We hire out 16 to 24 t excavators with operators to demolition firms. We need a rotating hydraulic crusher for them, one that breaks concrete between jaws and cuts the reinforcing bar in it.

1. It hangs on the excavator's own two 80 mm bucket pins, 474 mm apart, with 326 mm clear between its bosses for the arm and link.
2. The excavator gives the jaws 150 to 250 L/min at 33 MPa, 38 MPa at most, through 1 inch SAE code 62 flanges. It gives the slew 36 to 40 L/min at 21 MPa, through G1/2. There is no electrical supply.
3. The jaws take a piece 800 mm across. Each tip presses with 579 kN at 33 MPa, jaws fully open.
4. It cuts bar up to 40 mm, with 2,118 kN at the middle of the cutting edges at 33 MPa, down to jaws fully shut.
5. In free air the jaws close within 3 s, even at 150 L/min.
6. It turns endlessly both ways at 12 rpm or more, also with its axis level and a 500 kg lump in the jaws.
7. Operators will pry with it. Its structure must take 110 kN sideways at a tip.
8. It weighs no more than 2,100 kg, is no wider than 1,450 mm with the jaws open, and no longer than 2,450 mm with them shut.
9. It works in concrete dust, grit and rain, under falling rubble. Greasing, and resetting or renewing the cutting edges, are done on site with hand tools.
10. We want 60 a year. The maker is a heavy steel fabricator with its own machine shop. Nothing may need dies, moulds or patterns.

---

**What the forces ask for**

The tip force and the prying load set most of the sizes. An 800 mm piece needs long jaws, so I put the tips 775 mm from their pivots. 579 kN there is 449 kN m on each jaw. The cutting edges sit close under the pivots, with their middle 142 mm down, so 2,118 kN there needs only 301 kN m. But that is due when the jaw is shut, where a cylinder usually has its poorest lever.

Prying is worst with the jaws shut, when the tips hang 1.63 m under the bearing they turn on: 110 kN × 1.63 m = 179 kN m of tilt.

**One cylinder or two**

One central cylinder driving both jaws through links would keep them in step. For the same force it needs a bore of 210 × √2 = 297 mm, and I want only 286 mm between the frame's cheeks. It would also stand where the hoses must hang under the turning joint. So each jaw gets its own cylinder outside the frame, which also keeps the tool short. The two are fed in parallel with no link between the jaws, so each jaw finds the work by itself. The price is that they may not meet in the middle.

A 210 mm bore gives 34,636 mm² × 33 MPa = 1,143 kN. With 693 mm between its pins drawn in and 218 mm of stroke, the lever is 391 mm with the jaw open and 294 mm shut, over 36 degrees. That makes 447 and 336 kN m.

I hang the cylinders with the rod uppermost. With the barrel on top, the rod would work down among the rubble. This way a steel sleeve covers it, and both hoses enter the rod's head, which only swings about 9 degrees. Two long drillings in the 140 mm rod take the oil to either side of the piston.

**Closing in three seconds**

At 150 L/min, filling both bores takes 6 s. So a valve sends the rod-side oil across to the bore side while the jaws meet no load. Only the rods' area is then filled from outside: 2.5 million mm³/s ÷ (2 × 15,394 mm²) = 81 mm/s, or 2.7 s. When load builds up, a counterbalance cartridge opens the rod side to return and the full force comes on.

I put the valve above the turning joint, so the joint's lines carry the increased flow. At 200 L/min supplied that is 450 L/min, or 12 m/s in the 28 mm closing outlet. At 250 L/min it is 15 m/s, and 23 m/s in the hoses' 16 mm ends. That stays open: the pressure loss and heating must be worked out, and the bores widened if they are too high.

**Turning, and being pried on**

A ball slewing ring of 692 mm outside diameter, with 28 mm balls, carries the frame. I estimate its limit at 265 kN m of tilt. Each race has 36 M16 screws. The inner ones are worse off: 4 × 179 kN m ÷ (36 × 0.532 m) = 37 kN each, well under the preload of a class 10.9 screw. The teeth are on the inside, because outer teeth would run in grit.

A 400 cm³ orbital motor gives about 1,140 N m. Through 14 and 80 teeth, less 3 %, that is 6.3 kN m. A 500 kg lump held 454 mm off a level axis needs 2.2 kN m. At 36 L/min the frame turns at about 14 rpm.

Prying sideways on an open jaw is another matter: 110 kN × 0.476 m = 52 kN m of twist, eight times what this drive holds. A twin relief valve lets the frame slip instead of breaking teeth. There is no brake. Trapped oil holds the frame, so it can creep.

**The frame between pins and pivots**

When the jaws bite, the rods push the frame's top up while the pivots hold its foot down. At 38 MPa that is 2 × 1,270 kN. At the waist, two 25 mm cheeks 360 mm wide and what the cover's screw holes leave of the side walls' posts give 20,600 mm², so the average is 123 MPa. Peaks at the pins and corners will be well above that, and rubble scours the outside, so these plates are of 450 HB wear steel. Harder plate doesn't help the welds against fatigue, so the peaks at the seams must be calculated before release. Thicker mild plate would eat into the mass limit. Castings would flow better round the pins, but they need patterns. At 60 a year I cut plate, weld it, and then machine every seat and bore that matters.

The 40 mm shelf between cheeks and pivot plates is pulled through its thickness. Its seams go right through and are tested by ultrasound. At the rod pins, 12 mm plates double the cheeks, and solid 90 mm blocks carry the pin close to the rod's eye. The cheeks are welded on last, so the seams between them are made in the open.

**Pivots and blades**

With 2,118 kN on the blades, each pivot carries about 2,650 kN: the blade force and the cylinder's thrust together. Two case-hardened bushes on a 130 mm pin bear 2,650 kN ÷ (2 × 73 × 130 mm) = 140 MPa. The pin bends under 1,325 kN × 67.5 mm ÷ 215,000 mm³ = 416 MPa, so it is of 42CrMo4, quenched and tempered. Its fatigue strength at the grease holes has yet to be worked out, before any pin is released. At 38 MPa of oil both figures can rise by a quarter.

The blades pass each other with a 1 mm gap, and I can't let that hang on how far a 376 mm welded frame has pulled. So each pin goes in from the rear, its head presses the jaw towards the front plate between bronze thrust rings, and shims under a rear cap set 0.1 mm of end play. Shims behind the blades then set the gap. All this is done with a hexagon key on site. Each blade is a 170 × 45 × 30 mm bar with four usable long edges, ground square. A notch in the pivot plates keeps bar from riding up between the pivots.

Each jaw is a 60 mm tooth plate between two 40 mm cheeks, all of wear steel, joined by welds, a through hub and two 50 mm plugs.

**Oil to the moving parts**

The jaw lines enter at a block on each ear, pass through short straight pipes into the valve, and go down the turning joint. Its 80 mm spindle has a passage for each of four ports. Four DN19 hoses loop inside the frame and rise to the rods. The loops have a centre radius of 138 mm, so 122 mm inside, against the 120 mm that compact spiral hose allows. That is tight, and I want to see it run. Two thinner hoses feed the motor.

Bought in are the ring, motor, relief valve, cartridges, seals, hoses, fittings and screws.

**Putting it together**

Ring to frame, then head to ring. The frame is slewed to bring the outer screws clear of the cheeks. Turning joint, valve and motor drop in from above. The elbows go in through the side openings, then the cylinders are hung, and the jaws follow with their pins. The cylinders' hoses are fitted last, through the hatches, before the covers go on. A plugged hole in the head lets each inner ring screw be slewed under it and tightened again. Grease nipples sit in the pins' ends and the rods' heads.

**Check against the brief**

- Carrier pins: met, 80 mm bores 474 mm apart, 326 mm between bosses. Two collars on the right ear take the pins' cross bolts.
- Supply: the connections are met, with the flange faces and G1/2 ports asked for and no electrics. The turning joint's life at 38 MPa is to be tested.
- Opening: met at the tips, with 908 mm between their inner corners. The inner teeth, about 220 mm further up, stand 682 mm apart.
- Tip force: missed. 447 kN m ÷ 0.775 m = 577 kN before friction in the pins, which takes some more off, and it falls to 434 kN as the jaw shuts. Before release the cylinders must get a 220 mm bore: 577 kN × (220 ÷ 210)² = 633 kN, which leaves 54 kN for that friction, to be tested. Barrels and sleeves grow with the bore, so the cheeks must stand 10 mm further apart, and pins, pivots and frame then carry up to 10% more and must be worked out again. The model still has the 210 mm bore, and the barrels, sleeves, cheek spacing, pins, pivots and frame that go with it.
- Blade force: 336 kN m ÷ 0.142 m = 2,367 kN before friction. With pin friction I estimate that a fully shut jaw needs 35.5 MPa, so it is missed at 33 MPa and reached within the 38 MPa limit. The larger bore brings the need down to 35.5 MPa × (210 ÷ 220)² = 32.3 MPa. That is only 2% to spare on an estimate, so the friction must be measured before the bore is settled. To be tested.
- 40 mm bar: met on force. 1,257 mm² at 500 MPa in shear is 630 kN.
- Closing: 2.7 s at 150 L/min by volume. The pressure loss in the 16 mm hose ends, which must pass more oil with the larger bore, is to be tested.
- Slew: met, about 14 rpm against 12, with 6.3 kN m against 2.2 for the lump and about 0.5 for the turning joint's seals. The rest is ample for the ring's friction.
- Prying: the ring has 265 kN m by estimate against 179. The jaws, pins, frame and ears aren't shown to take the 110 kN; their stresses must be worked out first. The welds are to be tested. With open jaws the frame slips round at 6.3 kN m ÷ 0.476 m = 13 kN. The buyer must be asked whether that and the creep suit his work; if not, the drive needs more torque and a brake.
- Mass: met. The parts add up to about 1,830 kg with the pin-on head, against 2,100.
- Size: met, 1,292 mm wide open (limit 1,450) and about 2,200 mm long shut (limit 2,450).
- Dirt and site work: seals, covers, shims and nipples are provided. Seal life is to be tested.
- Making: met, with no dies, moulds or patterns.

design.py (build123d, millimetres) builds the pieces and their assembly, and ends with product, the parts list, where each made piece names the folder of its shop programs. Its other words: bodies: what moves as one, the first standing still; joins: how the copies of a body hold; joints: a tree, each at 0 in the pose drawn; flexible: thin and springy; stops: copies that meet at the end of a range; loops: pins that close a linkage; couples: gears, screws, belts and cables; cables: drawn only; order: each copy with the way it comes from, and how far; show: about six seconds of the product at work; stands: false if it is held, hung or bolted down; mounted: what a wall, door or bench holds; part_of: the larger machine; yearly: how many are made in a year; spec: the ratings, loads, sizes and flows of such a product; drives: what moves each axis; tools: tool points with their payload. Part 1 of 4:

FILE: design.py
"""Rotating two-cylinder demolition crusher for 16 to 24 t excavators, with its jaws fully open."""

from itertools import groupby, pairwise
from math import acos, asin, atan2, cos, degrees, dist, pi, radians, sin, sqrt, tan
from typing import NamedTuple

from build123d import *


# ---------------------------------------------------------------- axes
PIVOT = (133, 695)  # x and z of the right jaw's pin
ROD_PIN = (252, 1375)  # x and z of the right cylinder's upper pin
CYLINDER_L, CYLINDER_TILT, STROKE = 693, 24.6, 218
EYE_PIN = (ROD_PIN[0] + CYLINDER_L * sin(radians(CYLINDER_TILT)), ROD_PIN[1] - CYLINDER_L * cos(radians(CYLINDER_TILT)))
JAW_SWING = 36
RING_Z = 1538  # underside of the outer race
LEAD_IN, RUNNING, PRESS = 1, 0.1, 0.06  # chamfer, play and interference of the fits
PIN_PLAY = 0.15  # a pressed bush closes in by a third of this
UNDERCUT_W = 4  # where a ground face meets a shoulder
SPOT = 2  # depth of a seat that is faced into a plate after welding
LOCK_WASHERS, LOCK_WASHER_T = {10: (10.5, 16), 12: (13, 18)}, 1.5  # bore and outside; they lie under the screws whose grip is too short to keep its preload
BACK_UP_T, SQUEEZE = 1.5, 0.15  # a back-up ring closes the gap behind every radial seal of the jaw circuit

# ---------------------------------------------------------------- slewing ring and drive
RING_D, RACE_H, RACE_DROP = 692, 60, 22
OUTER_BORE, INNER_D, BALL_D, SEAL_FOOT = 595, 589, 28, 4  # 62 balls bear a tilting moment of 265 kN m
RING_SCREWS, OUTER_PCD, INNER_PCD, PILOT_H = 36, 656, 532, 3
MODULE, PINION_TEETH, RING_TEETH, SHIFT, BACKLASH = 6, 14, 80, 0.3, 0.4
MOTOR_Y = MODULE * (RING_TEETH - PINION_TEETH) / 2
GEAR_NIPPLE_ANGLE, DRAIN_PCD, DRAIN_ANGLE = -65, 430, 75
MOTOR_D, MOTOR_H, MOTOR_FLANGE, MOTOR_FLANGE_T = 131, 210, 140, 18
MOTOR_SPIGOT, MOTOR_PCD, SHAFT_D = 125, 160, 40  # ISO 3019-2 flange 125 B4 with a 40 mm keyed shaft
PINION_Z, PINION_FACE, PINION_L, PINION_HUB = 1530, 48, 80, 70
KEY_W, KEY_H, KEY_L, KEY_SINK, KEYWAY_TO = 12, 8, 70, 5, 23.3  # DIN 6885 key
END_PLATE_D, END_PLATE_T = 56, 8
RELIEF_X, RELIEF_Z, RELIEF_SIZE, RELIEF_PORT_X, RELIEF_PORTS = 62, 25, (70, 80, 116), 46, (24, 92)

# ---------------------------------------------------------------- head
FLANGE_T = 35
FLANGE_TOP = RING_Z + RACE_H - PILOT_H + FLANGE_T
EAR_X, EAR_T, EAR_R = 185, 25, 103
CARRIER_PINS = [(-218, 277), (243, 386)]  # y, and height over the flange
CARRIER_PIN_D, EAR_BOSS_D, EAR_BOSS_T = 80, 180, 22  # 80 mm bucket pins of a 20 t excavator
KEEPER_D, KEEPER_L, KEEPER_HOLE = 120, 44, 21  # collar for the M20 cross bolt of a bucket pin
GUSSET_Y, GUSSET_T, GUSSET_W, GUSSET_H = (-119, 150), 12, 70, 110
ROOF_KNEE, ROOF_SLOPE, ROOF_FRONT, ROOF_REAR = (95, 225), 20, 240, 197
ROOF_W, ROOF_T, ROOF_BEND, COVER_HOLE = 364, 5, 8, 11
ROOF_SCREWS = (-205, -105, 35, 105)  # from the knee; the first two lie on the slope
LEDGE_W, LEDGE_H, LEDGE_REAR = 25, 20, 165
POST_Y, POST_T, POST_SCREWS = 140, 20, (60, 145)
HOOD_W, HOOD_DEPTH, HOOD_H, HOOD_T, HOOD_BEND, HOOD_LIFT, HOOD_NOTCH = 292, 130, 218, 3, 4, 4, 24
PORT_Z, INLET_Y, SLEW_INLET_Y, SPARE_Y = 80, -43, -180, 65
INLET_D, INLET_T, INLET_PCD, INLET_NECK, INLET_HEAD, INLET_HEAD_L, INLET_L = 122, 18, 102, 60, 80, 85, 140
SMALL_D, SMALL_T, SMALL_PCD, SMALL_NECK, SMALL_HEAD, SMALL_HEAD_L, SMALL_L = 90, 15, 68, 40, 44, 45, 80
SAE_PATTERN, SAE_THREAD = (57.2, 27.8), 27  # 1 inch SAE J518 code 62 flange face
ISO_6149 = {16: (17.8, 2.4, 13, 13.8, 12.5), 27: (29.4, 3.1, 19, 24, 18.5), 33: (35.4, 3.1, 19, 30, 18.5)}  # a port's mouth, cone and thread; its stud's neck and length
SEAT_ANGLE, LAND_ANGLE, STUD_NECK_L = 15, 20, 4  # cones of a port's O-ring seat and of the lead-in to a seal's land
G_HALF, G_PITCH = 20.955, 1.814  # G1/2 port
G_QUARTER = (13.157, 1.337)  # G1/4 thread of a grease nipple
PIPE_D, PIPE_END, PIPE_END_L, PIPE_BORE = 46, 38, 12, 25
PIPE_FLOAT = 1  # end play of a pipe between the valve and its inlet block

# ---------------------------------------------------------------- speed-up valve and turning joint
VALVE = (145, 200, 100)
JOINT_D, JOINT_L, JOINT_FLANGE, JOINT_FLANGE_D, JOINT_FLANGE_T = 170, 200, 200, 258, 35
COLLAR_D, COLLAR_L = 148, 20
GALLERY_Z = PORT_Z - JOINT_FLANGE_T
CARTRIDGE_X, OUTLET_X, OUTLET_Y, NOSE_D = 34, 45.5, 47, 22
OUTLET_DS, PASSAGE_D = (28, 24), 20.5  # the closing and the opening line, and one cylinder's branch: 12 m/s at the rated speed
PILOT_Y, PILOT_STEP, BLEED_Y, BLEED_Z = -76, 7, -7, 80
VALVE_SCREWS, JOINT_SCREWS = [(x, y) for x in (63, -63) for y in (89, 0, -89)], (88, 70)
VALVE_DOWELS, VALVE_DOWEL_D, VALVE_DOWEL_L = [(0, 80), (0, -80)], 12, 24  # they take a pipe's 43 kN of side thrust
DOWEL_SLOT = (VALVE_DOWEL_D + 0.05, VALVE_DOWEL_D + 4)  # width and length; it points at the other dowel, so their distance may scatter
SPINDLE_D, HOUSING_BORE, PASSAGE_R = 80, 80.5, 23.5
SPINDLE_BANDS, SPINDLE_BAND_D, SPINDLE_BAND_W = (-186, -20), 83, 15
RING_GROOVES, RING_GROOVE_D, RING_GROOVE_W = (-75, -137), 92, 40  # closing and opening oil
ROTARY_SEALS, ROTARY_SEAL_D, ROTARY_SEAL_W = (-168, -106, -44), 92, 6
HANGER_D, HANGER_T, HANGER_Z, HANGER_SCREWS = 86, 10, 12, 28
JOINT_SEAL_D, JOINT_SEAL_W = 190, 10  # it shuts the gear's room off from the frame
PORT_HEAD, PORT_HEAD_D, PORT_HEAD_L, SPINDLE_PORTS = 110, 140, 104, (35, 70)
FORK_T, FORK_HUB, FORK_ARM, FORK_PCD, DRIVE_POST_Y, DRIVE_POST_L = 10, 112, 74, 80, 115, 180
DRIVE_POST_T, DRIVE_POST_ROOT, DRIVE_POST_W, DRIVE_POST_TIP_L = 15, 90, 30, 35  # a plate that tapers from its weld to the tip in the fork
ELBOW_REACH, ELBOW_DROP, FITTING_L, SMALL_FITTING_L = 65, 100, 95, 65

# ---------------------------------------------------------------- frame
BODY_W, TOP_T, TOP_L, TOP_D, TOP_HOLE = 376, 35, 600, 624, 180
FRAME_TOP = RING_Z - RACE_DROP + PILOT_H
CHEEK_Y, CHEEK_T, WAIST, WAIST_Z, WAIST_R, LUG_R, CHEEK_FOOT = 143, 25, 180, 340, 60, 98, (223, 130)
SHELF_Z, SHELF_T, SHELF_L = 835, 40, 470
CHEEK_Z = SHELF_Z + SHELF_T
CHEEK_H, ROD_PIN_Z = FRAME_TOP - TOP_T - CHEEK_Z, ROD_PIN[1] - CHEEK_Z
HATCH, HATCH_Z, HATCH_COVER, HATCH_SCREWS, COVER_T = (140, 190), 472, (200, 244), (84, 104), 5
RIB_X, RIB_T, RIB_TOP, CROSS_RIB_Z, CROSS_RIB = 130, 20, 60, 325, (25, 15)
LASHING_EYE, LASHING_R, LASHING_D = (28, 75), 30, 22  # on each rib
LUG_PLATE_T, LUG_PLATE_LAND, LUG_PLATE_Z = 12, 8, 290
LUG_WINDOW = [(162, -105, 6), (184, -73, 6), (162, -42, 6)]  # x, height over the rod pin and radius of its corners
WALL_T, WALL_GAP, WALL_SILL, WALL_R = 25, 210, 140, 60
SIDE_COVER, SIDE_COVER_Z, SIDE_SCREWS = (270, 190), 45, (122, 75, 205)
ROD_BOSS_D, ROD_BOSS_T, ROD_BOSS_Y, ROD_BOSS_BLEND = 130, 12, 53, 15
BRIDGE = (60, 20)
WEB_X, WEB_T, WEB_H = 140, 25, 174  # cross webs keep the rod pins from bending
PIVOT_Y, PIVOT_T, PIVOT_R = 90, 80, 132
THROAT_Z, THROAT_R = -144, 42  # centre and radius of the notch, which stops a bar between the blades' edges
CAP_D, CAP_T, CAP_SINK, CAP_PCD, SQUARE, SQUARE_L = 175, 18, 10, 134, 70, 23
MAIN_PIN_D, MAIN_PIN_HEAD, MAIN_PIN_NECK, MAIN_PIN_TAIL, MAIN_PIN_NOSE, NOSE_HOLE = 130, 160, 156, 90, 92, 110
MAIN_CROSS_D, EYE_CROSS_D = 13, 9  # grease holes across the pins, wide enough for a deburring tool to reach the crossing
PIN_LAND, GREASE_Y = 43, 58  # a pin bears on a short land of each plate, close to the bushes
THRUST_T, THRUST_SEAT, THRUST_GROOVES, THRUST_GROOVE = 6, 180, 6, (4, 1)
ADJUSTER_D, ADJUSTER_T, ADJUSTER_PCD, ADJUSTER_COUNT = 230, 22, 196, 10  # the gap adjusters at the rear
TAKE_UP, JAW_FLOAT = 2, 0.1  # an adjuster's pack of shims, and the end play that it is set to

# ---------------------------------------------------------------- jaws
TOOTH_T, JAW_CHEEK_T, HUB_R, EYE_R = 60, 40, 115, 96
TIP = (476, 0)
HUB_D, HUB_L, MAIN_BUSH_D, MAIN_BUSH_L, BUSH_FLANGE_T = 176, 160, 146, 74, 6
DUST_SEAL_D, DUST_SEAL_W = 176, 12.5
PLUGS, PLUG_D, PLUG_PROUD = [(403, 589), (539, 540)], 50, 4
EYE_BOSS_D, EYE_BOSS_T = 145, 20
TAPERS = [((558, 452), -90, 120, 110), ((377, 520), -116, 72, 104)]  # start, heading, length and width of each finger's slope
TAPER_DROP = 25
EDGE, BLADE_TOP, HOLDER_STEP, HOLDER_T = 148, 57, 73, 60  # from the pivot, with the jaw shut
BLADE_L, BLADE_W, BLADE_T, BLADE_PITCH = 170, 45, 30, 62
BLADE_GAP, BLADE_LEAD, SHIM_T = 1, 1.5, 1.5  # the jaws' float and pin play can close 0.6 of the gap
HOLDER_SINK = BLADE_GAP / 2 + SHIM_T
NUT_THREAD, NUT_AF, NUT_T = 52, 80, 20  # DIN 936
PIN_D, EYE_BUSH_D, PIN_FLOAT, WASHER_D, WASHER_T = 90, 105, 0.5, 110, 5
PIN_SEAL_D, PIN_SEAL_W, PIN_SEAL_SEAT = 100, 4, 4.5
PIN_END = WASHER_T + NUT_T + 2
DOWEL_D, DOWEL_L, DOWEL_PROUD, DOWEL_AT = 8, 20, 5, 7.5  # it keys a rod pin to its boss
BOSS_KEYWAY = (DOWEL_D + 0.2, PIN_D / 2 + DOWEL_PROUD + 0.5)

# ---------------------------------------------------------------- cylinders; places are depths under the rod pin
BORE, BARREL_D, ROD_D = 210, 254, 140
ROD_EYE_R, ROD_EYE_W, ROD_HEAD_D, ROD_HEAD, ROD_FLAT, ROD_PORT = 82, 90, 190, (95, 150), 75, 122
ROD_PASSAGE_Y, ROD_PASSAGE_D = 26, 31
GLAND_AT, GLAND_L, GLAND_FLANGE, GLAND_THREAD, GLAND_THREAD_L = 156, 90, 15, 220, 40
PISTON_AT, PISTON_L, PISTON_SEAT, PISTON_SEAT_L, PISTON_THREAD = GLAND_AT + GLAND_L + STROKE, 75, 105, 20, 100
ROD_END = PISTON_AT + PISTON_L - 2
WELD_GROOVE = (20, 6, 25)  # depth, root width and angle of the base's J groove; the weld melts through its lip into the spigot
BASE_AT, BASE_SPIGOT, BASE_D, BASE_T = PISTON_AT + PISTON_L, 25, 260, 28
TUBE_L = BASE_AT + BASE_SPIGOT - GLAND_AT - GLAND_FLANGE
LUG_T, LUG_EYE_R, LUG_FOOT, LUG_LOCK = 55, 80, 200, -15
LOCK_L, LOCK_DOG = 40, (12, 8)  # ISO 4028 M16
LUG_H = CYLINDER_L - BASE_AT - BASE_SPIGOT - BASE_T
GUARD_D, GUARD_T, GUARD_L, GUARD_PLATE_T, GUARD_SCREWS = 274, 5, 360, 8, (38, 68)
NOTCH_ANGLE, NOTCH_L, NOTCH_R, SEAM = 50, 120, 35, 1
# Seal grooves: root diameter, start and width with the back-up rings
WIPER, ROD_SEAL, BUFFER_SEAL, ROD_BAND, GLAND_O_RING = (152, 3, 8), (158, 17, 14.5), (155, 38.5, 6.3), (143, 47, 20), (202, 76.5, 8.1)
PISTON_SEAL, PISTON_BANDS, ROD_O_RING = (190, 30, 15), [(207, 5, 20), (207, 50, 20)], (99, 6, 7.8)
PIPE_O_RING, PISTON_LOCK, GLAND_LOCK = (34, 2.3, 4.8), 60, 24
SEAL_PLAY = 0.4  # between a piston and its barrel, and a gland and its rod

FOOT = (Align.CENTER, Align.CENTER, Align.MIN)
HUNG = (Align.CENTER, Align.CENTER, Align.MAX)
UP, DOWN = (0, 0, 1), (0, 0, -1)
COARSE = {8: 1.25, 10: 1.5, 12: 1.75, 16: 2}


# ================================================================ sketch and hole features
def polar(radius, angle, centre=(0, 0)):
    return (centre[0] + radius * cos(radians(angle)), centre[1] + radius * sin(radians(angle)))


def circle_of(diameter, count, start=0, centre=(0, 0)):
    return [polar(diameter / 2, start + k * 360 / count, centre) for k in range(count)]


def corners(x, y):
    return [(x, y), (-x, y), (-x, -y), (x, -y)]


def outline(*nodes, origin=(0, 0)):
    """A face bounded by arcs and their tangents, anticlockwise. A node is a corner (x, y) or an arc's centre and radius (x, y, r); r is negative in a hollow."""
    nodes = [(n[0] - origin[0], n[1] - origin[1], n[2] if len(n) > 2 else 0) for n in nodes]
    pairs = list(zip(nodes, nodes[1:] + nodes[:1]))
    headings = [degrees(atan2(b[1] - a[1], b[0] - a[0]) - asin((b[2] - a[2]) / dist(a[:2], b[:2]))) for a, b in pairs]
    with BuildSketch() as sketch:
        with BuildLine():
            for (a, b), before, heading in zip(pairs, headings[-1:] + headings, headings):
                if a[2]:
                    turn = (heading - before) % 360 if a[2] > 0 else -((before - heading) % 360)
                    ThreePointArc(*(polar(a[2], before + turn * part - 90, a) for part in (0, 0.5, 1)))
                Line(polar(a[2], heading - 90, a), polar(b[2], heading - 90, b))
        make_face()
    return sketch.sketch


def half_section(*steps):
    """The section of a turned piece about z, through points (diameter, z)."""
    with BuildSketch(Plane.XZ) as sketch:
        with BuildLine():
            Polyline(*[(d / 2, z) for d, z in steps], close=True)
        make_face()
    return sketch.sketch


def band(inside, outside, start, width):
    """The section of a ring or groove that runs from z = start up."""
    return half_section((inside, start), (outside, start), (outside, start + width), (inside, start + width))


def rims(piece, diameter, *heights):
    """The round edges of that diameter at those heights."""
    rounds = piece.edges().filter_by(GeomType.CIRCLE)
    return [e for e in rounds if abs(2 * e.radius - diameter) < 0.01 and any(abs(e.arc_center.Z - z) < 0.01 for z in heights)]


class Drilling(NamedTuple):
    at: tuple
    along: tuple
    d: float  # of a tapped hole, the thread's major diameter
    depth: float
    thread: float = 0  # depth of the thread
    pitch: float = 0
    reamed: bool = False
    flat: bool = False  # its floor is a seat
    sink: float = 0  # diameter of the countersink
    pointed: bool = False  # the drill's point breaks into another passage

    @property
    def core(self):
        """The drill's diameter, in steps of 0.05."""
        return round((self.d - self.pitch) * 20) / 20


def tapped(at, along, d, thread, depth=None, pitch=None):
    pitch = pitch or COARSE[d]
    return Drilling(at, along, d, depth or thread + 3 * pitch, thread, pitch)


def bored(at, along, d, depth):
    return Drilling(at, along, d, depth, reamed=True)


def drill(holes):
    """Cuts the holes in the piece that is being built."""
    for _, alike in groupby(holes, lambda hole: hole[2:]):
        hole, *others = alike
        with Locations(*[Plane(h.at, z_dir=h.along) for h in (hole, *others)]):
            Cylinder(hole.core / 2, hole.depth, align=FOOT, mode=Mode.SUBTRACT)
            if hole.thread:
                Cylinder(hole.d / 2, hole.thread, align=FOOT, mode=Mode.SUBTRACT)
            if hole.sink:
                Cone(hole.sink / 2, 0, hole.sink / 2, align=FOOT, mode=Mode.SUBTRACT)
            if hole.pointed:
                with Locations((0, 0, hole.depth)):
                    Cone(hole.core / 2, 0, 0.3 * hole.core, align=FOOT, mode=Mode.SUBTRACT)


class Funnel(NamedTuple):
    """Cones in a hole: the seat of an O-ring, or the lead-in to a seal's land."""

    at: tuple
    along: tuple
    steps: tuple  # diameters and depths, from the mouth inward


def port(at, along, d, depth, pitch=2):
    """The thread of an ISO 6149-1 port."""
    return tapped(at, along, d, ISO_6149[d][2], depth, pitch)


def port_seat(hole):
    """The cone in which the O-ring of the port's stud lies."""
    mouth, depth = ISO_6149[hole.d][:2]
    throat = mouth - 2 * depth * tan(radians(SEAT_ANGLE))
    return Funnel(hole.at, hole.along, ((mouth, 0), (throat, depth), (hole.d, depth + (throat - hole.d) / 2)))


def sink(funnels):
    """Cuts the cones in the piece that is being built."""
    for funnel in funnels:
        for (wide, start), (narrow, end) in pairwise(funnel.steps):
            with Locations(Plane(funnel.at, z_dir=funnel.along).offset(start)):
                Cone(wide / 2, narrow / 2, end - start, align=FOOT, mode=Mode.SUBTRACT)


def from_pivot(x, z):
    return (x - PIVOT[0], z - PIVOT[1])


def shut(inward, down):
    """A place on the open jaw, from its pivot, that lies so far inward and down when the jaw is shut."""
    return polar(down, JAW_SWING - 90, polar(inward, JAW_SWING + 180))


# ================================================================ head
OUTER_SCREWS = circle_of(OUTER_PCD, RING_SCREWS, 180 / RING_SCREWS)
INNER_SCREWS = circle_of(INNER_PCD, RING_SCREWS)
MOTOR_SCREWS = circle_of(MOTOR_PCD, 4, 45)
FLANGE_SEATS = [((0, 0), JOINT_D), ((0, MOTOR_Y), MOTOR_SPIGOT)]
FLANGE_MOUNTS = [*corners(*JOINT_SCREWS), *[(x, y + MOTOR_Y) for x, y in MOTOR_SCREWS]]
ACCESS_HOLE = tapped((0, -INNER_PCD / 2, FLANGE_T), DOWN, 33, 20, FLANGE_T, 2)  # each inner ring screw is slewed under it to be tightened
GEAR_NIPPLE = tapped((*polar(MODULE * (RING_TEETH + 1) / 2, GEAR_NIPPLE_ANGLE), FLANGE_T), DOWN, 10, 9, FLANGE_T, 1)  # over the ring's teeth
FLANGE_HOLES = [
    ACCESS_HOLE, GEAR_NIPPLE,
    *[tapped((*p, FLANGE_T), DOWN, 16, FLANGE_T - PILOT_H, FLANGE_T - PILOT_H) for p in OUTER_SCREWS],
    *[tapped((*p, FLANGE_T), DOWN, 12, FLANGE_T, FLANGE_T) for p in FLANGE_MOUNTS],
]
FLANGE_BORES = [bored((*p, FLANGE_T), DOWN, d, FLANGE_T)._replace(sink=d + 2 * LEAD_IN) for p, d in FLANGE_SEATS]


def make_head_flange():
    with BuildPart() as flange:
        Cylinder(RING_D / 2, FLANGE_T, align=FOOT)
        revolve(band(OUTER_BORE - 2 * RUNNING, RING_D + 2, 0, PILOT_H), Axis.Z, mode=Mode.SUBTRACT)  # pilot for the outer race
        drill(FLANGE_HOLES + FLANGE_BORES)
    return flange.part


def ear_outline():
    return outline((-210, 0), (246, 0), (496, 120, -250), (*CARRIER_PINS[1], EAR_R), (-110, 878, -500), (*CARRIER_PINS[0], EAR_R))


EAR_PORTS = [(INLET_Y, INLET_NECK, INLET_PCD, 12), (SLEW_INLET_Y, SMALL_NECK, SMALL_PCD, 10), (SPARE_Y, SMALL_NECK, SMALL_PCD, 10)]
INLET_TURN = 45  # the jaw lines leave their blocks up and to the rear
EAR_HOLES = [
    *[bored((*p, EAR_T), DOWN, CARRIER_PIN_D, EAR_T) for p in CARRIER_PINS],
    *[bored((y, PORT_Z, EAR_T), DOWN, d, EAR_T) for y, d, _, _ in EAR_PORTS],
    *[tapped((*p, EAR_T), DOWN, size, EAR_T, EAR_T) for y, _, pcd, size in EAR_PORTS for p in circle_of(pcd, 4, INLET_TURN * (y == INLET_Y), (y, PORT_Z))],
]
INLET_SEAT_D = INLET_D + 2


def make_ear():  # the right one is the left one's mirror image
    with BuildPart() as ear:
        extrude(ear_outline(), EAR_T)
        with Locations((INLET_Y, PORT_Z, EAR_T)):  # faced square to the transfer pipe
            Hole(INLET_SEAT_D / 2, SPOT)
        drill(EAR_HOLES)
    return ear.part


def make_left_ear():
    with BuildPart() as ear:
        add(make_ear())
        mirror(about=Plane.YZ, mode=Mode.REPLACE)
    return ear.part


def boss(diameter, bore, length, keyway=None):
    """A boss that is welded on by its underside and bored in line with its plate; a keyway is its width and its reach from the axis."""
    with BuildPart() as piece:
        Cylinder(diameter / 2, length, align=FOOT)
        Hole(bore / 2)
        chamfer(rims(piece, diameter, length), 2)
        chamfer(rims(piece, bore, length), LEAD_IN)
        if keyway:
            Box(keyway[1], keyway[0], length, align=(Align.MIN, Align.CENTER, Align.MIN), mode=Mode.SUBTRACT)
    return piece.part


def make_ear_boss():
    return boss(EAR_BOSS_D, CARRIER_PIN_D, EAR_BOSS_T)


KEEPER_BOLT = Drilling((KEEPER_D / 2, 0, EAR_BOSS_T + KEEPER_L / 2), (-1, 0, 0), KEEPER_HOLE, KEEPER_D)


def make_keeper_boss():
    """The bucket pin's own cross bolt locks it in this collar, against turning and sliding."""
    top = EAR_BOSS_T + KEEPER_L
    with BuildPart() as piece:
        Cylinder(EAR_BOSS_D / 2, EAR_BOSS_T, align=FOOT)
        Cylinder(KEEPER_D / 2, top, align=FOOT)
        Hole(CARRIER_PIN_D / 2)
        chamfer(rims(piece, EAR_BOSS_D, EAR_BOSS_T) + rims(piece, KEEPER_D, top), 2)
        chamfer(rims(piece, CARRIER_PIN_D, top), LEAD_IN)
        drill([KEEPER_BOLT])
    return piece.part


def make_gusset():
    with BuildPart() as gusset:
        extrude(outline((12, 0), (GUSSET_W, 0), (GUSSET_W, 15), (15, GUSSET_H), (0, GUSSET_H), (0, 12)), GUSSET_T)
    return gusset.part


def on_roof(along, above=0):
    """The y and z, from the knee, of a place so far along the ledge's top (negative on the slope) and above it."""
    slope = ROOF_SLOPE * (along < 0)
    return polar(above, slope + 90, polar(along, slope))


def roof_normal(along):
    return polar(1, ROOF_SLOPE * (along < 0) + 90)


def knee(radius):
    """The centre of an arc of that radius in the knee of the roof."""
    return (radius * tan(radians(ROOF_SLOPE / 2)), -radius)


def ledge_outline():
    crook = (LEDGE_H * tan(radians(ROOF_SLOPE / 2)), -LEDGE_H)
    return outline(on_roof(-ROOF_FRONT, -LEDGE_H), crook, (LEDGE_REAR, -LEDGE_H), (LEDGE_REAR, 0), (*knee(LEDGE_H), LEDGE_H), on_roof(-ROOF_FRONT))


LEDGE_HOLES = [tapped((*on_roof(s), LEDGE_W / 2), (*[-v for v in roof_normal(s)], 0), 10, LEDGE_H, LEDGE_H) for s in ROOF_SCREWS]


def make_ledge():
    with BuildPart() as ledge:
        extrude(ledge_outline(), LEDGE_W)
        drill(LEDGE_HOLES)
    return ledge.part


POST_L = ROOF_KNEE[1] - LEDGE_H
POST_HOLES = [tapped((0, POST_T / 2, z), (0, -1, 0), 10, POST_T, POST_T) for z in POST_SCREWS]
LEDGE_X = EAR_X - LEDGE_W / 2


def make_post():
    with BuildPart() as post:
        Box(LEDGE_W, POST_T, POST_L, align=FOOT)
        drill(POST_HOLES)
    return post.part


def make_roof():
    with BuildPart() as roof:
        side = outline(on_roof(-ROOF_FRONT), (*knee(ROOF_BEND), -ROOF_BEND), (ROOF_REAR, 0), (ROOF_REAR, ROOF_T),
                       (*knee(ROOF_BEND), ROOF_BEND + ROOF_T), on_roof(-ROOF_FRONT, ROOF_T))
        extrude(Plane.YZ * side, ROOF_W / 2, both=True)
        drill([Drilling((x, *on_roof(s)), (0, *roof_normal(s)), COVER_HOLE, ROOF_T) for s in ROOF_SCREWS for x in (LEDGE_X, -LEDGE_X)])
    return roof.part


def make_motor_hood():
    inner, outer, side, back = HOOD_BEND, HOOD_BEND + HOOD_T, HOOD_W / 2, HOOD_DEPTH
    foot, shoulder = (side + inner, outer), (side - outer, back - outer)
    with BuildPart() as hood:
        extrude(outline((ROOF_W / 2, 0), (ROOF_W / 2, HOOD_T), (*foot, -inner), (*shoulder, outer), (-shoulder[0], shoulder[1], outer),
                        (-foot[0], foot[1], -inner), (-ROOF_W / 2, HOOD_T), (-ROOF_W / 2, 0), (-foot[0], foot[1], outer),
                        (-shoulder[0], shoulder[1], -inner), (*shoulder, -inner), (*foot, outer)), HOOD_H)
        with Locations(*[(way * ROOF_W / 2, 0, HOOD_H) for way in (1, -1)]):  # the ledges pass over the flanges
            Box(2 * HOOD_NOTCH, 4 * HOOD_T, 2 * HOOD_NOTCH, mode=Mode.SUBTRACT)
        drill([Drilling((x, 0, z - HOOD_LIFT), (0, 1, 0), COVER_HOLE, HOOD_T) for z in POST_SCREWS for x in (LEDGE_X, -LEDGE_X)])
    return hood.part


# ================================================================ oil inlets
def inlet_blank(flange_d, flange_t, neck, head, head_l, length):
    """Pilot, flange, neck and round head; z = 0 lies on the ear."""
    pilot, round_d = neck - RUNNING, round(head * sqrt(2)) - 3
    with BuildPart() as blank:
        revolve(half_section((0, -EAR_T), (pilot, -EAR_T), (pilot, 0), (flange_d, 0), (flange_d, flange_t), (neck, flange_t),
                             (neck, length - head_l), (round_d, length - head_l), (round_d, length), (0, length)), Axis.Z)
        chamfer(rims(blank, pilot, -EAR_T) + rims(blank, flange_d, flange_t) + rims(blank, round_d, length), LEAD_IN)
    return blank.part


def square_off(across, start, length):
    """Mills the piece that is being built to a square about z."""
    with BuildSketch(Plane.XY.offset(start)) as waste:
        Rectangle(3 * across, 3 * across)
        Rectangle(across, across, mode=Mode.SUBTRACT)
    extrude(waste.sketch, length, mode=Mode.SUBTRACT)


INLET = (INLET_D, INLET_T, INLET_NECK, INLET_HEAD, INLET_HEAD_L, INLET_L)
INLET_PORT_Z = INLET_L - INLET_HEAD_L / 2
INLET_BORES = [Drilling((0, 0, -EAR_T), UP, PIPE_BORE, EAR_T + INLET_PORT_Z + 14), Drilling((0, 0, -EAR_T), UP, PIPE_END, PIPE_END_L + 1, reamed=True, flat=True, sink=PIPE_END + 2 * LEAD_IN)]
INLET_PORT = [
    Drilling((0, INLET_HEAD / 2, INLET_PORT_Z), (0, -1, 0), PIPE_BORE, INLET_HEAD / 2 + 4, pointed=True),
    *[tapped((x, INLET_HEAD / 2, INLET_PORT_Z + z), (0, -1, 0), 12, SAE_THREAD) for x, z in corners(SAE_PATTERN[0] / 2, SAE_PATTERN[1] / 2)],
]
INLET_HOLES = [Drilling((*p, 0), UP, 13.5, INLET_T) for p in circle_of(INLET_PCD, 4)]


def make_inlet_block():
    with BuildPart() as block:
        add(inlet_blank(*INLET))
        square_off(INLET_HEAD, INLET_L - INLET_HEAD_L, INLET_HEAD_L)
        drill(INLET_BORES + INLET_PORT + INLET_HOLES)
    return block.part


SLEW_INLET = (SMALL_D, SMALL_T, SMALL_NECK, SMALL_HEAD, SMALL_HEAD_L, SMALL_L)
SMALL_PORT_Z = SMALL_L - SMALL_HEAD_L / 2
SMALL_HOLES = [Drilling((*p, 0), UP, 11, SMALL_T) for p in circle_of(SMALL_PCD, 4)]
SLEW_BORES = [tapped((0, 0, -EAR_T), UP, G_HALF, 16, 22, G_PITCH), Drilling((0, 0, -EAR_T), UP, 12, EAR_T + SMALL_PORT_Z + 6)]
SLEW_PORT = [tapped((0, SMALL_HEAD / 2, SMALL_PORT_Z), (0, -1, 0), G_HALF, 14, 20, G_PITCH)]


def make_slew_inlet():
    with BuildPart() as block:
        add(inlet_blank(*SLEW_INLET))
        square_off(SMALL_HEAD, SMALL_L - SMALL_HEAD_L, SMALL_HEAD_L)
        drill(SLEW_BORES + SLEW_PORT + SMALL_HOLES)
    return block.part


SPARE_PILOT_L, SPARE_BOSS_L = 10, 28
SPARE_PORT = [tapped((0, 0, SPARE_BOSS_L), DOWN, G_HALF, 18, SPARE_BOSS_L + SPARE_PILOT_L, G_PITCH)]


def spare_flange_blank():
    pilot = SMALL_NECK - RUNNING
    with BuildPart() as blank:
        revolve(half_section((0, -SPARE_PILOT_L), (pilot, -SPARE_PILOT_L), (pilot, 0), (SMALL_D, 0), (SMALL_D, SMALL_T),
                             (SMALL_NECK, SMALL_T), (SMALL_NECK, SPARE_BOSS_L), (0, SPARE_BOSS_L)), Axis.Z)
        chamfer(rims(blank, pilot, -SPARE_PILOT_L) + rims(blank, SMALL_D, SMALL_T) + rims(blank, SMALL_NECK, SPARE_BOSS_L), LEAD_IN)
    return blank.part


def make_spare_flange():
    """A plugged port for carriers whose slew lines come down behind the jaw lines."""
    with BuildPart() as flange:
        add(spare_flange_blank())
        drill(SPARE_PORT + SMALL_HOLES)
    return flange.part


PIPE_L = EAR_X - SPOT - VALVE[0] / 2 - PIPE_FLOAT + 2 * PIPE_END_L
PIPE_X = (EAR_X - SPOT + VALVE[0] / 2 - PIPE_L) / 2


def make_transfer_pipe():
    end = PIPE_END - RUNNING
    with BuildPart() as pipe:
        revolve(half_section((PIPE_BORE, 0), (end, 0), (end, PIPE_END_L), (PIPE_D, PIPE_END_L), (PIPE_D, PIPE_L - PIPE_END_L),
                             (end, PIPE_L - PIPE_END_L), (end, PIPE_L), (PIPE_BORE, PIPE_L)), Axis.Z)
        chamfer(rims(pipe, end, 0, PIPE_L), LEAD_IN)
        root, start, width = PIPE_O_RING
        for z in (start, PIPE_L - start - width):
            revolve(band(root, PIPE_D, z, width), Axis.Z, mode=Mode.SUBTRACT)
    return pipe.part


# ================================================================ speed-up valve
# Closing oil enters on the left, passes the crossover check's side port and leaves by the front outlet.
# Opening oil enters on the right, passes the counterbalance valve and leaves by the rear outlet.
# A gallery joins the two noses, so rod-side oil crosses to the bore side until the load opens the counterbalance valve.
VALVE_X, VALVE_Y = VALVE[0] / 2, VALVE[1] / 2
OUTLETS = [(-OUTLET_X, -OUTLET_Y), (-OUTLET_X, OUTLET_Y)]
CAVITY = [(31, 28), (28, 72), (25, 88)]  # diameters and depths of a cartridge's pilot chamber and its two lands
OUTLET_SEAT = (35, 2)
GALLERY_PLUG = tapped((VALVE_X, OUTLET_Y, GALLERY_Z), (-1, 0, 0), 27, 15.5, VALVE_X + OUTLET_X + OUTLET_DS[1] / 2 + 1, 2)
CARTRIDGE_PORTS = [port((x, -VALVE_Y, GALLERY_Z), (0, 1, 0), 33, CAVITY[0][1])._replace(flat=True) for x in (CARTRIDGE_X, -CARTRIDGE_X)]
THROTTLE_CAVITY = port((CARTRIDGE_X, INLET_Y, VALVE[2]), DOWN, 16, 28, 1.5)._replace(flat=True)
VALVE_FUNNELS = [
    *map(port_seat, (*CARTRIDGE_PORTS, THROTTLE_CAVITY)),
    *[Funnel(mouth.at, mouth.along, ((wide, depth), (land, depth + (wide - land) / 2 / tan(radians(LAND_ANGLE)))))
      for mouth in CARTRIDGE_PORTS for (wide, depth), (land, _) in pairwise(CAVITY)],
]
VALVE_HOLES = [
    *[hole for mouth in CARTRIDGE_PORTS for hole in (
        Drilling(mouth.at, mouth.along, NOSE_D, VALVE_Y + OUTLET_Y),
        *[Drilling(mouth.at, mouth.along, d, depth, reamed=True, flat=True) for d, depth in CAVITY[1:]], mouth)],
    *[hole for way in (1, -1) for hole in (
        Drilling((way * VALVE_X, INLET_Y, GALLERY_Z), (-way, 0, 0), PIPE_BORE, VALVE_X - CARTRIDGE_X),
        Drilling((way * VALVE_X, INLET_Y, GALLERY_Z), (-way, 0, 0), PIPE_END, PIPE_END_L, reamed=True, flat=True, sink=PIPE_END + 2 * LEAD_IN))],
    GALLERY_PLUG,
    *[Drilling((*p, 0), UP, d, GALLERY_Z) for p, d in zip(OUTLETS, OUTLET_DS)],
    *[Drilling((*p, 0), UP, *OUTLET_SEAT, flat=True) for p in OUTLETS],
    Drilling((CARTRIDGE_X, INLET_Y, VALVE[2]), DOWN, 8, VALVE[2] - GALLERY_Z),
    THROTTLE_CAVITY,
    *[Drilling((*p, VALVE[2]), DOWN, 11, VALVE[2]) for p in VALVE_SCREWS],
]
VALVE_DOWEL_HOLE = bored((*VALVE_DOWELS[1], 0), UP, VALVE_DOWEL_D, VALVE_DOWEL_L / 2 + 2)
PILOT_PLUGS = [  # pilot lines, each from one inlet to the other side's cartridge, and the bleed through the throttle check
    *[tapped((0, -VALVE_Y, GALLERY_Z + way * PILOT_STEP), (0, 1, 0), 8, 10, VALVE_Y + INLET_Y + 4, 1) for way in (1, -1)],
    *[tapped((way * VALVE_X, PILOT_Y, GALLERY_Z + way * PILOT_STEP), (-way, 0, 0), 8, 10, VALVE_X, 1) for way in (1, -1)],
    tapped((CARTRIDGE_X, -VALVE_Y, BLEED_Z), (0, 1, 0), 8, 10, VALVE_Y + BLEED_Y, 1),
    tapped((CARTRIDGE_X, BLEED_Y, VALVE[2]), DOWN, 8, 10, VALVE[2] - GALLERY_Z, 1),
]
PILOT_LINKS = [Drilling((-way * VALVE_X, INLET_Y, GALLERY_Z + way * PILOT_STEP), (way, 0, 0), 6, VALVE_X + 1) for way in (1, -1)]


def dowel_slot():
    with BuildSketch() as sketch, Locations(VALVE_DOWELS[0]):
        SlotOverall(*DOWEL_SLOT[::-1], rotation=90)
    return sketch.sketch


def make_valve_block():
    with BuildPart() as block:
        Box(*VALVE, align=FOOT)
        drill([*VALVE_HOLES, *PILOT_PLUGS, *PILOT_LINKS, VALVE_DOWEL_HOLE])
        sink(VALVE_FUNNELS)
        extrude(dowel_slot(), VALVE_DOWEL_HOLE.depth, mode=Mode.SUBTRACT)
    return block.part


# ================================================================ turning joint; z = 0 lies on the head flange
def housing_blank():
    body = JOINT_D - RUNNING
    with BuildPart() as blank:
        revolve(half_section((HOUSING_BORE, -JOINT_L), (COLLAR_D, -JOINT_L), (COLLAR_D, COLLAR_L - JOINT_L), (body, COLLAR_L - JOINT_L), (body, 0),
                             (JOINT_FLANGE_D, 0), (JOINT_FLANGE_D, JOINT_FLANGE_T), (HANGER_D + 2, JOINT_FLANGE_T),
                             (HANGER_D + 2, HANGER_Z), (HOUSING_BORE, HANGER_Z)), Axis.Z)
        chamfer(rims(blank, HOUSING_BORE, -JOINT_L) + rims(blank, body, COLLAR_L - JOINT_L), LEAD_IN)
        for places, root, width in ((RING_GROOVES, RING_GROOVE_D, RING_GROOVE_W), (ROTARY_SEALS, ROTARY_SEAL_D, ROTARY_SEAL_W + 2 * BACK_UP_T),
                                    (SPINDLE_BANDS, SPINDLE_BAND_D, SPINDLE_BAND_W)):
            for z in places:
                revolve(band(SPINDLE_D, root, z - width / 2, width), Axis.Z, mode=Mode.SUBTRACT)
    return blank.part


HOUSING_PLUGS = [  # each is drilled from the far side, across the bore, and joins a ring groove to its line
    tapped((*polar(-JOINT_D / 2, angle), z), (*polar(1, angle), 0), size, 18, JOINT_D / 2 + dist((0, 0), p), pitch)._replace(pointed=True)
    for p, z, (size, pitch) in zip(OUTLETS, RING_GROOVES, ((30, 1.5), (27, 2))) for angle in [degrees(atan2(p[1], p[0]))]
]
HOUSING_HOLES = [
    *[Drilling((*p, JOINT_FLANGE_T), DOWN, d, JOINT_FLANGE_T - z + d / 2 + 2, flat=True) for p, d, z in zip(OUTLETS, OUTLET_DS, RING_GROOVES)],
    *[Drilling((*p, JOINT_FLANGE_T), DOWN, 13.5, JOINT_FLANGE_T) for p in corners(*JOINT_SCREWS)],
    *[tapped((*p, JOINT_FLANGE_T), DOWN, 10, 23) for p in VALVE_SCREWS],
]
HOUSING_DOWEL_HOLES = [bored((*p, JOINT_FLANGE_T), DOWN, VALVE_DOWEL_D, VALVE_DOWEL_L / 2) for p in VALVE_DOWELS]


def make_joint_housing():
    with BuildPart() as housing:
        add(housing_blank())
        square_off(JOINT_FLANGE, 0, JOINT_FLANGE_T)
        drill(HOUSING_HOLES + HOUSING_PLUGS + HOUSING_DOWEL_HOLES)
    return housing.part


SPINDLE_FOOT = -JOINT_L - 0.5 - PORT_HEAD_L
SPINDLE_L = HANGER_Z - SPINDLE_FOOT
SPINDLE_TURN = 45  # the ports point between the hatches and the cylinders
# Each port has a passage of its own; the closing ports lie on the spindle's x, the opening ports on its y.
SPINDLE_WAYS = [(way * x, way * y, port_z, groove - SPINDLE_FOOT) for (x, y), port_z, groove in zip(((1, 0), (0, 1)), SPINDLE_PORTS, RING_GROOVES) for way in (1, -1)]
SPINDLE_PORT_HOLES = [port((x * PORT_HEAD / 2, y * PORT_HEAD / 2, z), (-x, -y, 0), 27, 24) for x, y, z, _ in SPINDLE_WAYS]
SPINDLE_PORT_WAYS = [Drilling(hole.at, hole.along, PASSAGE_D, PORT_HEAD / 2 - PASSAGE_R) for hole in SPINDLE_PORT_HOLES]
SPINDLE_PLUGS = [tapped((x * PASSAGE_R, y * PASSAGE_R, 0), UP, 22, 14, z + 8, 1.5)._replace(pointed=True) for x, y, _, z in SPINDLE_WAYS]
SPINDLE_HOLES = [
    *[Drilling((x * SPINDLE_D / 2, y * SPINDLE_D / 2, z), (-x, -y, 0), PASSAGE_D, SPINDLE_D / 2 - PASSAGE_R) for x, y, _, z in SPINDLE_WAYS],
    *[tapped((*p, 0), UP, 10, 17) for p in circle_of(FORK_PCD, 4, SPINDLE_TURN)],
    *[tapped((*p, SPINDLE_L), DOWN, 10, 17) for p in circle_of(2 * HANGER_SCREWS, 4, 45)],
]


def spindle_blank():
    with BuildPart() as blank:
        Cylinder(PORT_HEAD_D / 2, PORT_HEAD_L, align=FOOT)
        Cylinder(SPINDLE_D / 2, SPINDLE_L, align=FOOT)
        chamfer(rims(blank, SPINDLE_D, SPINDLE_L) + rims(blank, PORT_HEAD_D, 0), 2)
        revolve(band(SPINDLE_D - 2, HOUSING_BORE, PORT_HEAD_L, UNDERCUT_W), Axis.Z, mode=Mode.SUBTRACT)
    return blank.part


def make_spindle():
    with BuildPart() as spindle:
        add(spindle_blank())
        square_off(PORT_HEAD, 0, PORT_HEAD_L)
        drill(SPINDLE_PORT_HOLES + SPINDLE_PORT_WAYS + SPINDLE_PLUGS + SPINDLE_HOLES)
        sink(map(port_seat, SPINDLE_PORT_HOLES))
    return spindle.part


HANGER_HOLES = [Drilling((*p, HANGER_T), DOWN, 11, HANGER_T) for p in circle_of(2 * HANGER_SCREWS, 4, 45)]


def make_hanger_plate():
    with BuildPart() as plate:
        Cylinder(HANGER_D / 2, HANGER_T, align=FOOT)
        chamfer(rims(plate, HANGER_D, 0, HANGER_T), 0.5)
        drill(HANGER_HOLES)
    return plate.part


def make_drive_fork():
    with BuildPart() as fork:
        with BuildSketch():
            add(outline((0, 0, FORK_HUB / 2), (FORK_ARM / 2, DRIVE_POST_Y + 20), (-FORK_ARM / 2, DRIVE_POST_Y + 20)))
            with Locations((0, DRIVE_POST_Y + 20)):
                SlotOverall(DRIVE_POST_W + 50, DRIVE_POST_W + 4, rotation=90, mode=Mode.SUBTRACT)
            with PolarLocations(FORK_PCD / 2, 4):
                Circle(11 / 2, mode=Mode.SUBTRACT)
        extrude(amount=FORK_T)
    return fork.part


def make_drive_post():
    side = [(DRIVE_POST_W / 2, 0), (DRIVE_POST_W / 2, DRIVE_POST_TIP_L), (DRIVE_POST_ROOT / 2, DRIVE_POST_L)]
    with BuildPart() as post:
        extrude(outline(*side, *[(-x, y) for x, y in reversed(side)]), DRIVE_POST_T)
    return post.part


# ================================================================ slew drive
def gear_outline(teeth, thickness, root, tip):
    """A wheel with a tooth on +y, that thick on its pitch circle, with 20 degree involute flanks."""
    pitch = MODULE * teeth / 2
    base = pitch * cos(radians(20))

    def half_angle(radius):
        roll = acos(min(base / radius, 1))
        return degrees(thickness / (2 * pitch) + tan(radians(20)) - radians(20) - tan(roll) + roll)

    foot = max(root, base)
    step = 360 / teeth
    with BuildLine() as tooth:
        for side in (-1, 1):
            Spline(*[polar(r, 90 + side * half_angle(r)) for r in (foot + (tip - foot) * k / 6 for k in range(7))])
            if root < foot:
                Line(*[polar(r, 90 + side * half_angle(foot)) for r in (root, foot)])
        CenterArc((0, 0), tip, 90 - half_angle(tip), 2 * half_angle(tip))
        CenterArc((0, 0), root, 90 + half_angle(foot), step - 2 * half_angle(foot))
    return Face(Wire([edge.rotate(Axis.Z, k * step) for k in range(teeth) for edge in tooth.edges()]))


TOOTH_THICKNESS = MODULE * (pi / 2 + 2 * SHIFT * tan(radians(20)))
PINION_D = MODULE * (PINION_TEETH + 2 + 2 * SHIFT)


def pinion_blank():
    with BuildPart() as blank:
        Cylinder(PINION_D / 2, PINION_FACE, align=FOOT)
        Cylinder(PINION_HUB / 2, PINION_L, align=FOOT)
        Hole(SHAFT_D / 2)
        chamfer(rims(blank, SHAFT_D, 0, PINION_L) + rims(blank, PINION_HUB, PINION_L), LEAD_IN)
    return blank.part


def make_pinion():
    with BuildPart() as pinion:
        add(pinion_blank())
        with BuildSketch() as teeth:
            add(gear_outline(PINION_TEETH, TOOTH_THICKNESS - BACKLASH, PINION_D / 2 - 2.25 * MODULE, PINION_D / 2 + 0.2))
            fillet(teeth.vertices().sort_by_distance((0, 0))[:2 * PINION_TEETH], 0.4 * MODULE)
        extrude(amount=PINION_L, mode=Mode.INTERSECT)
        Box(KEYWAY_TO, KEY_W, PINION_L, align=(Align.MIN, Align.CENTER, Align.MIN), mode=Mode.SUBTRACT)
    return pinion.part


def make_end_plate():
    with BuildPart() as plate:
        revolve(half_section((22.4, 0), (END_PLATE_D, 0), (END_PLATE_D, END_PLATE_T), (11, END_PLATE_T), (11, 5.7)), Axis.Z)
        chamfer(rims(plate, END_PLATE_D, 0), LEAD_IN)
    return plate.part


RACEWAY_D, RACEWAY_Z = (OUTER_BORE + INNER_D) / 2, (RACE_H - RACE_DROP) / 2
RING_NIPPLES = [tapped((*polar(RING_D / 2, angle), RACEWAY_Z), (*polar(-1, angle), 0), 10, 8, (RING_D - RACEWAY_D) / 2 - 10, 1) for angle in (90, 180)]


def make_outer_race():
    with BuildPart() as race:
        revolve(band(OUTER_BORE, RING_D, 0, RACE_H), Axis.Z)
        chamfer(rims(race, RING_D, 0, RACE_H) + rims(race, OUTER_BORE, RACE_H), LEAD_IN)
        with Locations((0, 0, RACEWAY_Z)):
            Torus(RACEWAY_D / 2, BALL_D / 2 + 0.2, mode=Mode.SUBTRACT)
        revolve(band(OUTER_BORE - 2, OUTER_BORE + 2 * SEAL_FOOT, RACE_H - RACE_DROP + 3, 4), Axis.Z, mode=Mode.SUBTRACT)
        with Locations(*OUTER_SCREWS):
            Hole(17.5 / 2)
        drill(RING_NIPPLES)
    return race.part

def make_inner_race():
    """With its teeth, and its row of balls drawn as one bead; z = 0 as for the outer race."""
    pitch = MODULE * RING_TEETH / 2
    with BuildSketch() as plan:
        Circle(INNER_D / 2)
        add(gear_outline(RING_TEETH, TOOTH_THICKNESS + BACKLASH / 2, pitch - MODULE / 2, pitch + (1.25 + SHIFT) * MODULE), mode=Mode.SUBTRACT)
        with Locations(*INNER_SCREWS):
            Circle(17.5 / 2, mode=Mode.SUBTRACT)
    with BuildPart() as race:
        extrude(Plane.XY.offset(-RACE_DROP) * plan.sketch, RACE_H)
        with Locations((0, 0, RACEWAY_Z)):
            Torus(RACEWAY_D / 2, BALL_D / 2)
        revolve(band(INNER_D - 2 * SEAL_FOOT, INNER_D + 2, -7, 4), Axis.Z, mode=Mode.SUBTRACT)
    return race.part


def make_upper_seal():
    top, foot = RACE_H - RACE_DROP, OUTER_BORE + 2 * SEAL_FOOT + 1
    with BuildPart() as seal:
        revolve(half_section((foot, top + 3), (foot, top + 7), (OUTER_BORE - 10, top + 7), (OUTER_BORE - 22, top + 1), (OUTER_BORE - 22, top),
                             (OUTER_BORE - 16, top), (OUTER_BORE - 8, top + 3)), Axis.Z)
    return seal.part


def make_lower_seal():
    foot = INNER_D - 2 * SEAL_FOOT - 1  # it is stretched into its groove
    with BuildPart() as seal:
        revolve(half_section((foot, -7), (INNER_D + 10, -7), (INNER_D + 22, -1), (INNER_D + 22, 0), (INNER_D + 16, 0), (INNER_D + 8, -3), (foot, -3)), Axis.Z)
    return seal.part


SHAFT_FOOT, SHAFT_SHOULDER, SHAFT_TOP = PINION_Z + 1 - FLANGE_TOP, PINION_Z + PINION_L - FLANGE_TOP, 150
RELIEF_MOUNTS = [tapped((RELIEF_X, y, RELIEF_Z + RELIEF_SIZE[2] / 2), (-1, 0, 0), 10, 14) for y in (-18, 18)]
SHAFT_TAP = tapped((0, 0, SHAFT_FOOT), UP, 10, 22)
KEY_Z = (SHAFT_FOOT + SHAFT_SHOULDER) / 2


def make_motor_case():
    with BuildPart() as case:
        with BuildSketch():
            RectangleRounded(MOTOR_FLANGE, MOTOR_FLANGE, 14)
        extrude(amount=MOTOR_FLANGE_T)
        Cylinder(MOTOR_D / 2, MOTOR_H, align=FOOT)
        chamfer(rims(case, MOTOR_D, MOTOR_H), 3)
        Cylinder((MOTOR_SPIGOT - RUNNING) / 2, 9, align=HUNG)
        revolve(band(MOTOR_D - 2, MOTOR_D + 2, MOTOR_H - 48, 2), Axis.Z, mode=Mode.SUBTRACT)  # seam of the end cover
        with Locations((RELIEF_X, 0, RELIEF_Z)):  # port face
            Box(12, RELIEF_SIZE[1], RELIEF_SIZE[2], align=(Align.MAX, Align.CENTER, Align.MIN))
            Box(12, RELIEF_SIZE[1], RELIEF_SIZE[2], align=(Align.MIN, Align.CENTER, Align.MIN), mode=Mode.SUBTRACT)
        with Locations((0, 0, MOTOR_H)), PolarLocations(47, 7):  # heads of the tie bolts
            Hole(10, 8)
            Cylinder(8, 8, align=HUNG)
        with Locations(*MOTOR_SCREWS):
            Hole(13.5 / 2)
        with Locations((0, 0, SHAFT_TOP + 0.2)):
            Cylinder(25.05, SHAFT_TOP + 10, align=HUNG, mode=Mode.SUBTRACT)
        drill(RELIEF_MOUNTS)
    return case.part


def make_motor_shaft():
    with BuildPart() as shaft:
        revolve(half_section((0, SHAFT_FOOT), (SHAFT_D - 0.02, SHAFT_FOOT), (SHAFT_D - 0.02, SHAFT_SHOULDER), (50, SHAFT_SHOULDER), (50, SHAFT_TOP), (0, SHAFT_TOP)), Axis.Z)
        chamfer(rims(shaft, SHAFT_D - 0.02, SHAFT_FOOT), LEAD_IN)
        with BuildSketch(Plane.YZ.offset(SHAFT_D / 2 - KEY_SINK)), Locations((0, KEY_Z)):
            SlotOverall(KEY_L, KEY_W, rotation=90)
        extrude(amount=KEY_H, mode=Mode.SUBTRACT)
        drill([SHAFT_TAP])
    return shaft.part


def make_key():
    with BuildPart() as key:
        with BuildSketch(Plane.YZ):
            SlotOverall(KEY_L, KEY_W, rotation=90)
        extrude(amount=KEY_H)
    return key.part


RELIEF_PORT_HOLES = [tapped((RELIEF_PORT_X, -RELIEF_SIZE[1] / 2, z), (0, 1, 0), G_HALF, 16, 30, G_PITCH) for z in RELIEF_PORTS]


def make_relief_valve():
    with BuildPart() as valve:
        Box(*RELIEF_SIZE, align=(Align.MIN, Align.CENTER, Align.MIN))
        with BuildSketch(Plane.XZ.offset(-RELIEF_SIZE[1] / 2)), Locations(*[(RELIEF_PORT_X, z) for z in RELIEF_PORTS]):
            RegularPolygon(12, 6, major_radius=False)  # the two adjusters
        extrude(amount=-22)
        drill(RELIEF_PORT_HOLES + [Drilling((0, mount.at[1], RELIEF_SIZE[2] / 2), (1, 0, 0), 11, RELIEF_SIZE[0]) for mount in RELIEF_MOUNTS])
    return valve.part


# ================================================================ frame
DRAINS = corners(*polar(DRAIN_PCD / 2, DRAIN_ANGLE))  # plugged; they let spent grease out of the gear's room
TOP_PLATE_HOLES = [tapped((*p, TOP_T - PILOT_H), DOWN, 16, 23, 27) for p in INNER_SCREWS]
DRAIN_HOLES = [tapped((*p, 0), UP, 10, 11, TOP_T, 1) for p in DRAINS]
RACE_SEAT = (MODULE * RING_TEETH - 14, INNER_D + 2 * RUNNING)


def top_plate_outline():
    with BuildSketch() as sketch:
        Circle(TOP_D / 2)
        Rectangle(TOP_L, BODY_W)
        Circle(TOP_HOLE / 2, mode=Mode.SUBTRACT)
        with Locations(*OUTER_SCREWS):  # the ring's screws pass the corners
            Circle(14, mode=Mode.SUBTRACT)
    return sketch.sketch


def make_top_plate():
    with BuildPart() as plate:
        extrude(top_plate_outline(), TOP_T)
        revolve(band(*RACE_SEAT, TOP_T - PILOT_H, PILOT_H), Axis.Z, mode=Mode.SUBTRACT)
        with Locations((0, 0, TOP_T)):
            Hole(JOINT_SEAL_D / 2, JOINT_SEAL_W)
        drill(TOP_PLATE_HOLES + DRAIN_HOLES)
    return plate.part


def lug_edge(land=0):
    """A cheek's edge from its waist up, or a line so far inside it."""
    return [(WAIST + WAIST_R, WAIST_Z, -WAIST_R - land), (ROD_PIN[0], ROD_PIN_Z, LUG_R - land), (TOP_L / 2 - land, CHEEK_H)]


def frame_cheek_outline():
    side = [(CHEEK_FOOT[0], 0), (WAIST + WAIST_R, CHEEK_FOOT[1], -WAIST_R), *lug_edge()]
    with BuildSketch() as sketch:
        add(outline(*side, *[(-x, *rest) for x, *rest in reversed(side)]))
        with Locations((0, HATCH_Z)):
            RectangleRounded(*HATCH, 25, mode=Mode.SUBTRACT)
    return sketch.sketch


FRAME_CHEEK_HOLES = [
    *[bored((x, ROD_PIN_Z, CHEEK_T), DOWN, PIN_D, CHEEK_T) for x in (ROD_PIN[0], -ROD_PIN[0])],
    *[tapped((x, HATCH_Z + y, CHEEK_T), DOWN, 12, CHEEK_T, CHEEK_T) for x, y in corners(*HATCH_SCREWS)],
]


def make_frame_cheek():
    with BuildPart() as cheek:
        extrude(frame_cheek_outline(), CHEEK_T)
        drill(FRAME_CHEEK_HOLES)
    return cheek.part


LUG_PLATE_HOLES = [bored((ROD_PIN[0], ROD_PIN_Z, LUG_PLATE_T), DOWN, PIN_D, LUG_PLATE_T)]


def lug_plate_outline():
    rib = RIB_X + RIB_T / 2
    with BuildSketch() as sketch:
        add(outline((rib, LUG_PLATE_Z), (WAIST - LUG_PLATE_LAND, LUG_PLATE_Z), *lug_edge(LUG_PLATE_LAND), (rib, CHEEK_H)))
        add(outline(*LUG_WINDOW, origin=(0, -ROD_PIN_Z)), mode=Mode.SUBTRACT)
    return sketch.sketch


def make_lug_plate():
    """It doubles a cheek from the top plate down to the waist."""
    with BuildPart() as plate:
        extrude(lug_plate_outline(), LUG_PLATE_T)
        drill(LUG_PLATE_HOLES)
    return plate.part


INNER_BOSS_L, WEB_Z = CHEEK_Y - ROD_BOSS_Y, FRAME_TOP - TOP_T - WEB_H
INNER_BOSS_BORES = [bored((0, 0, z), way, PIN_D, INNER_BOSS_L)._replace(sink=PIN_D + 2 * LEAD_IN) for z, way in ((0, UP), (INNER_BOSS_L, DOWN))]


def inner_boss_outline():
    inner, outer, top = WEB_X + WEB_T - ROD_PIN[0], BRIDGE[0] / 2, CHEEK_H - ROD_PIN_Z
    blend = (outer + ROD_BOSS_BLEND, ROD_BOSS_D / 2 + 2, -ROD_BOSS_BLEND)
    return outline((inner, top - WEB_H), (0, 0, ROD_BOSS_D / 2), blend, (outer, top), (inner, top))


def make_inner_boss():
    """A solid block that lies on the cross web and the top plate, so that all its seams are outside."""
    with BuildPart() as block:
        extrude(inner_boss_outline(), INNER_BOSS_L)
        drill(INNER_BOSS_BORES)
    return block.part


def make_outer_boss():
    return boss(ROD_BOSS_D, PIN_D, ROD_BOSS_T, BOSS_KEYWAY)


def make_bridge():
    """It spans a rod's eye, from one inner boss to the other."""
    with BuildPart() as bridge:
        Box(BRIDGE[0], 2 * ROD_BOSS_Y, BRIDGE[1])
    return bridge.part


def make_cross_web():
    with BuildPart() as web:
        Box(2 * CHEEK_Y, WEB_H, WEB_T, align=(Align.CENTER, Align.MIN, Align.MIN))
    return web.part


def make_rib():
    foot = BODY_W / 2 - CHEEK_Y - CHEEK_T
    with BuildPart() as rib:
        with BuildSketch():
            add(outline((0, 0), (foot, 0), (foot + 17, LASHING_EYE[1] - 46, -15), (*LASHING_EYE, LASHING_R), (foot + 24, LASHING_EYE[1] + 44, -15), (RIB_TOP, CHEEK_H), (0, CHEEK_H)))
            with Locations(LASHING_EYE):
                Circle(LASHING_D / 2, mode=Mode.SUBTRACT)
        extrude(amount=RIB_T)
    return rib.part


CROSS_RIB_L = 2 * RIB_X - RIB_T
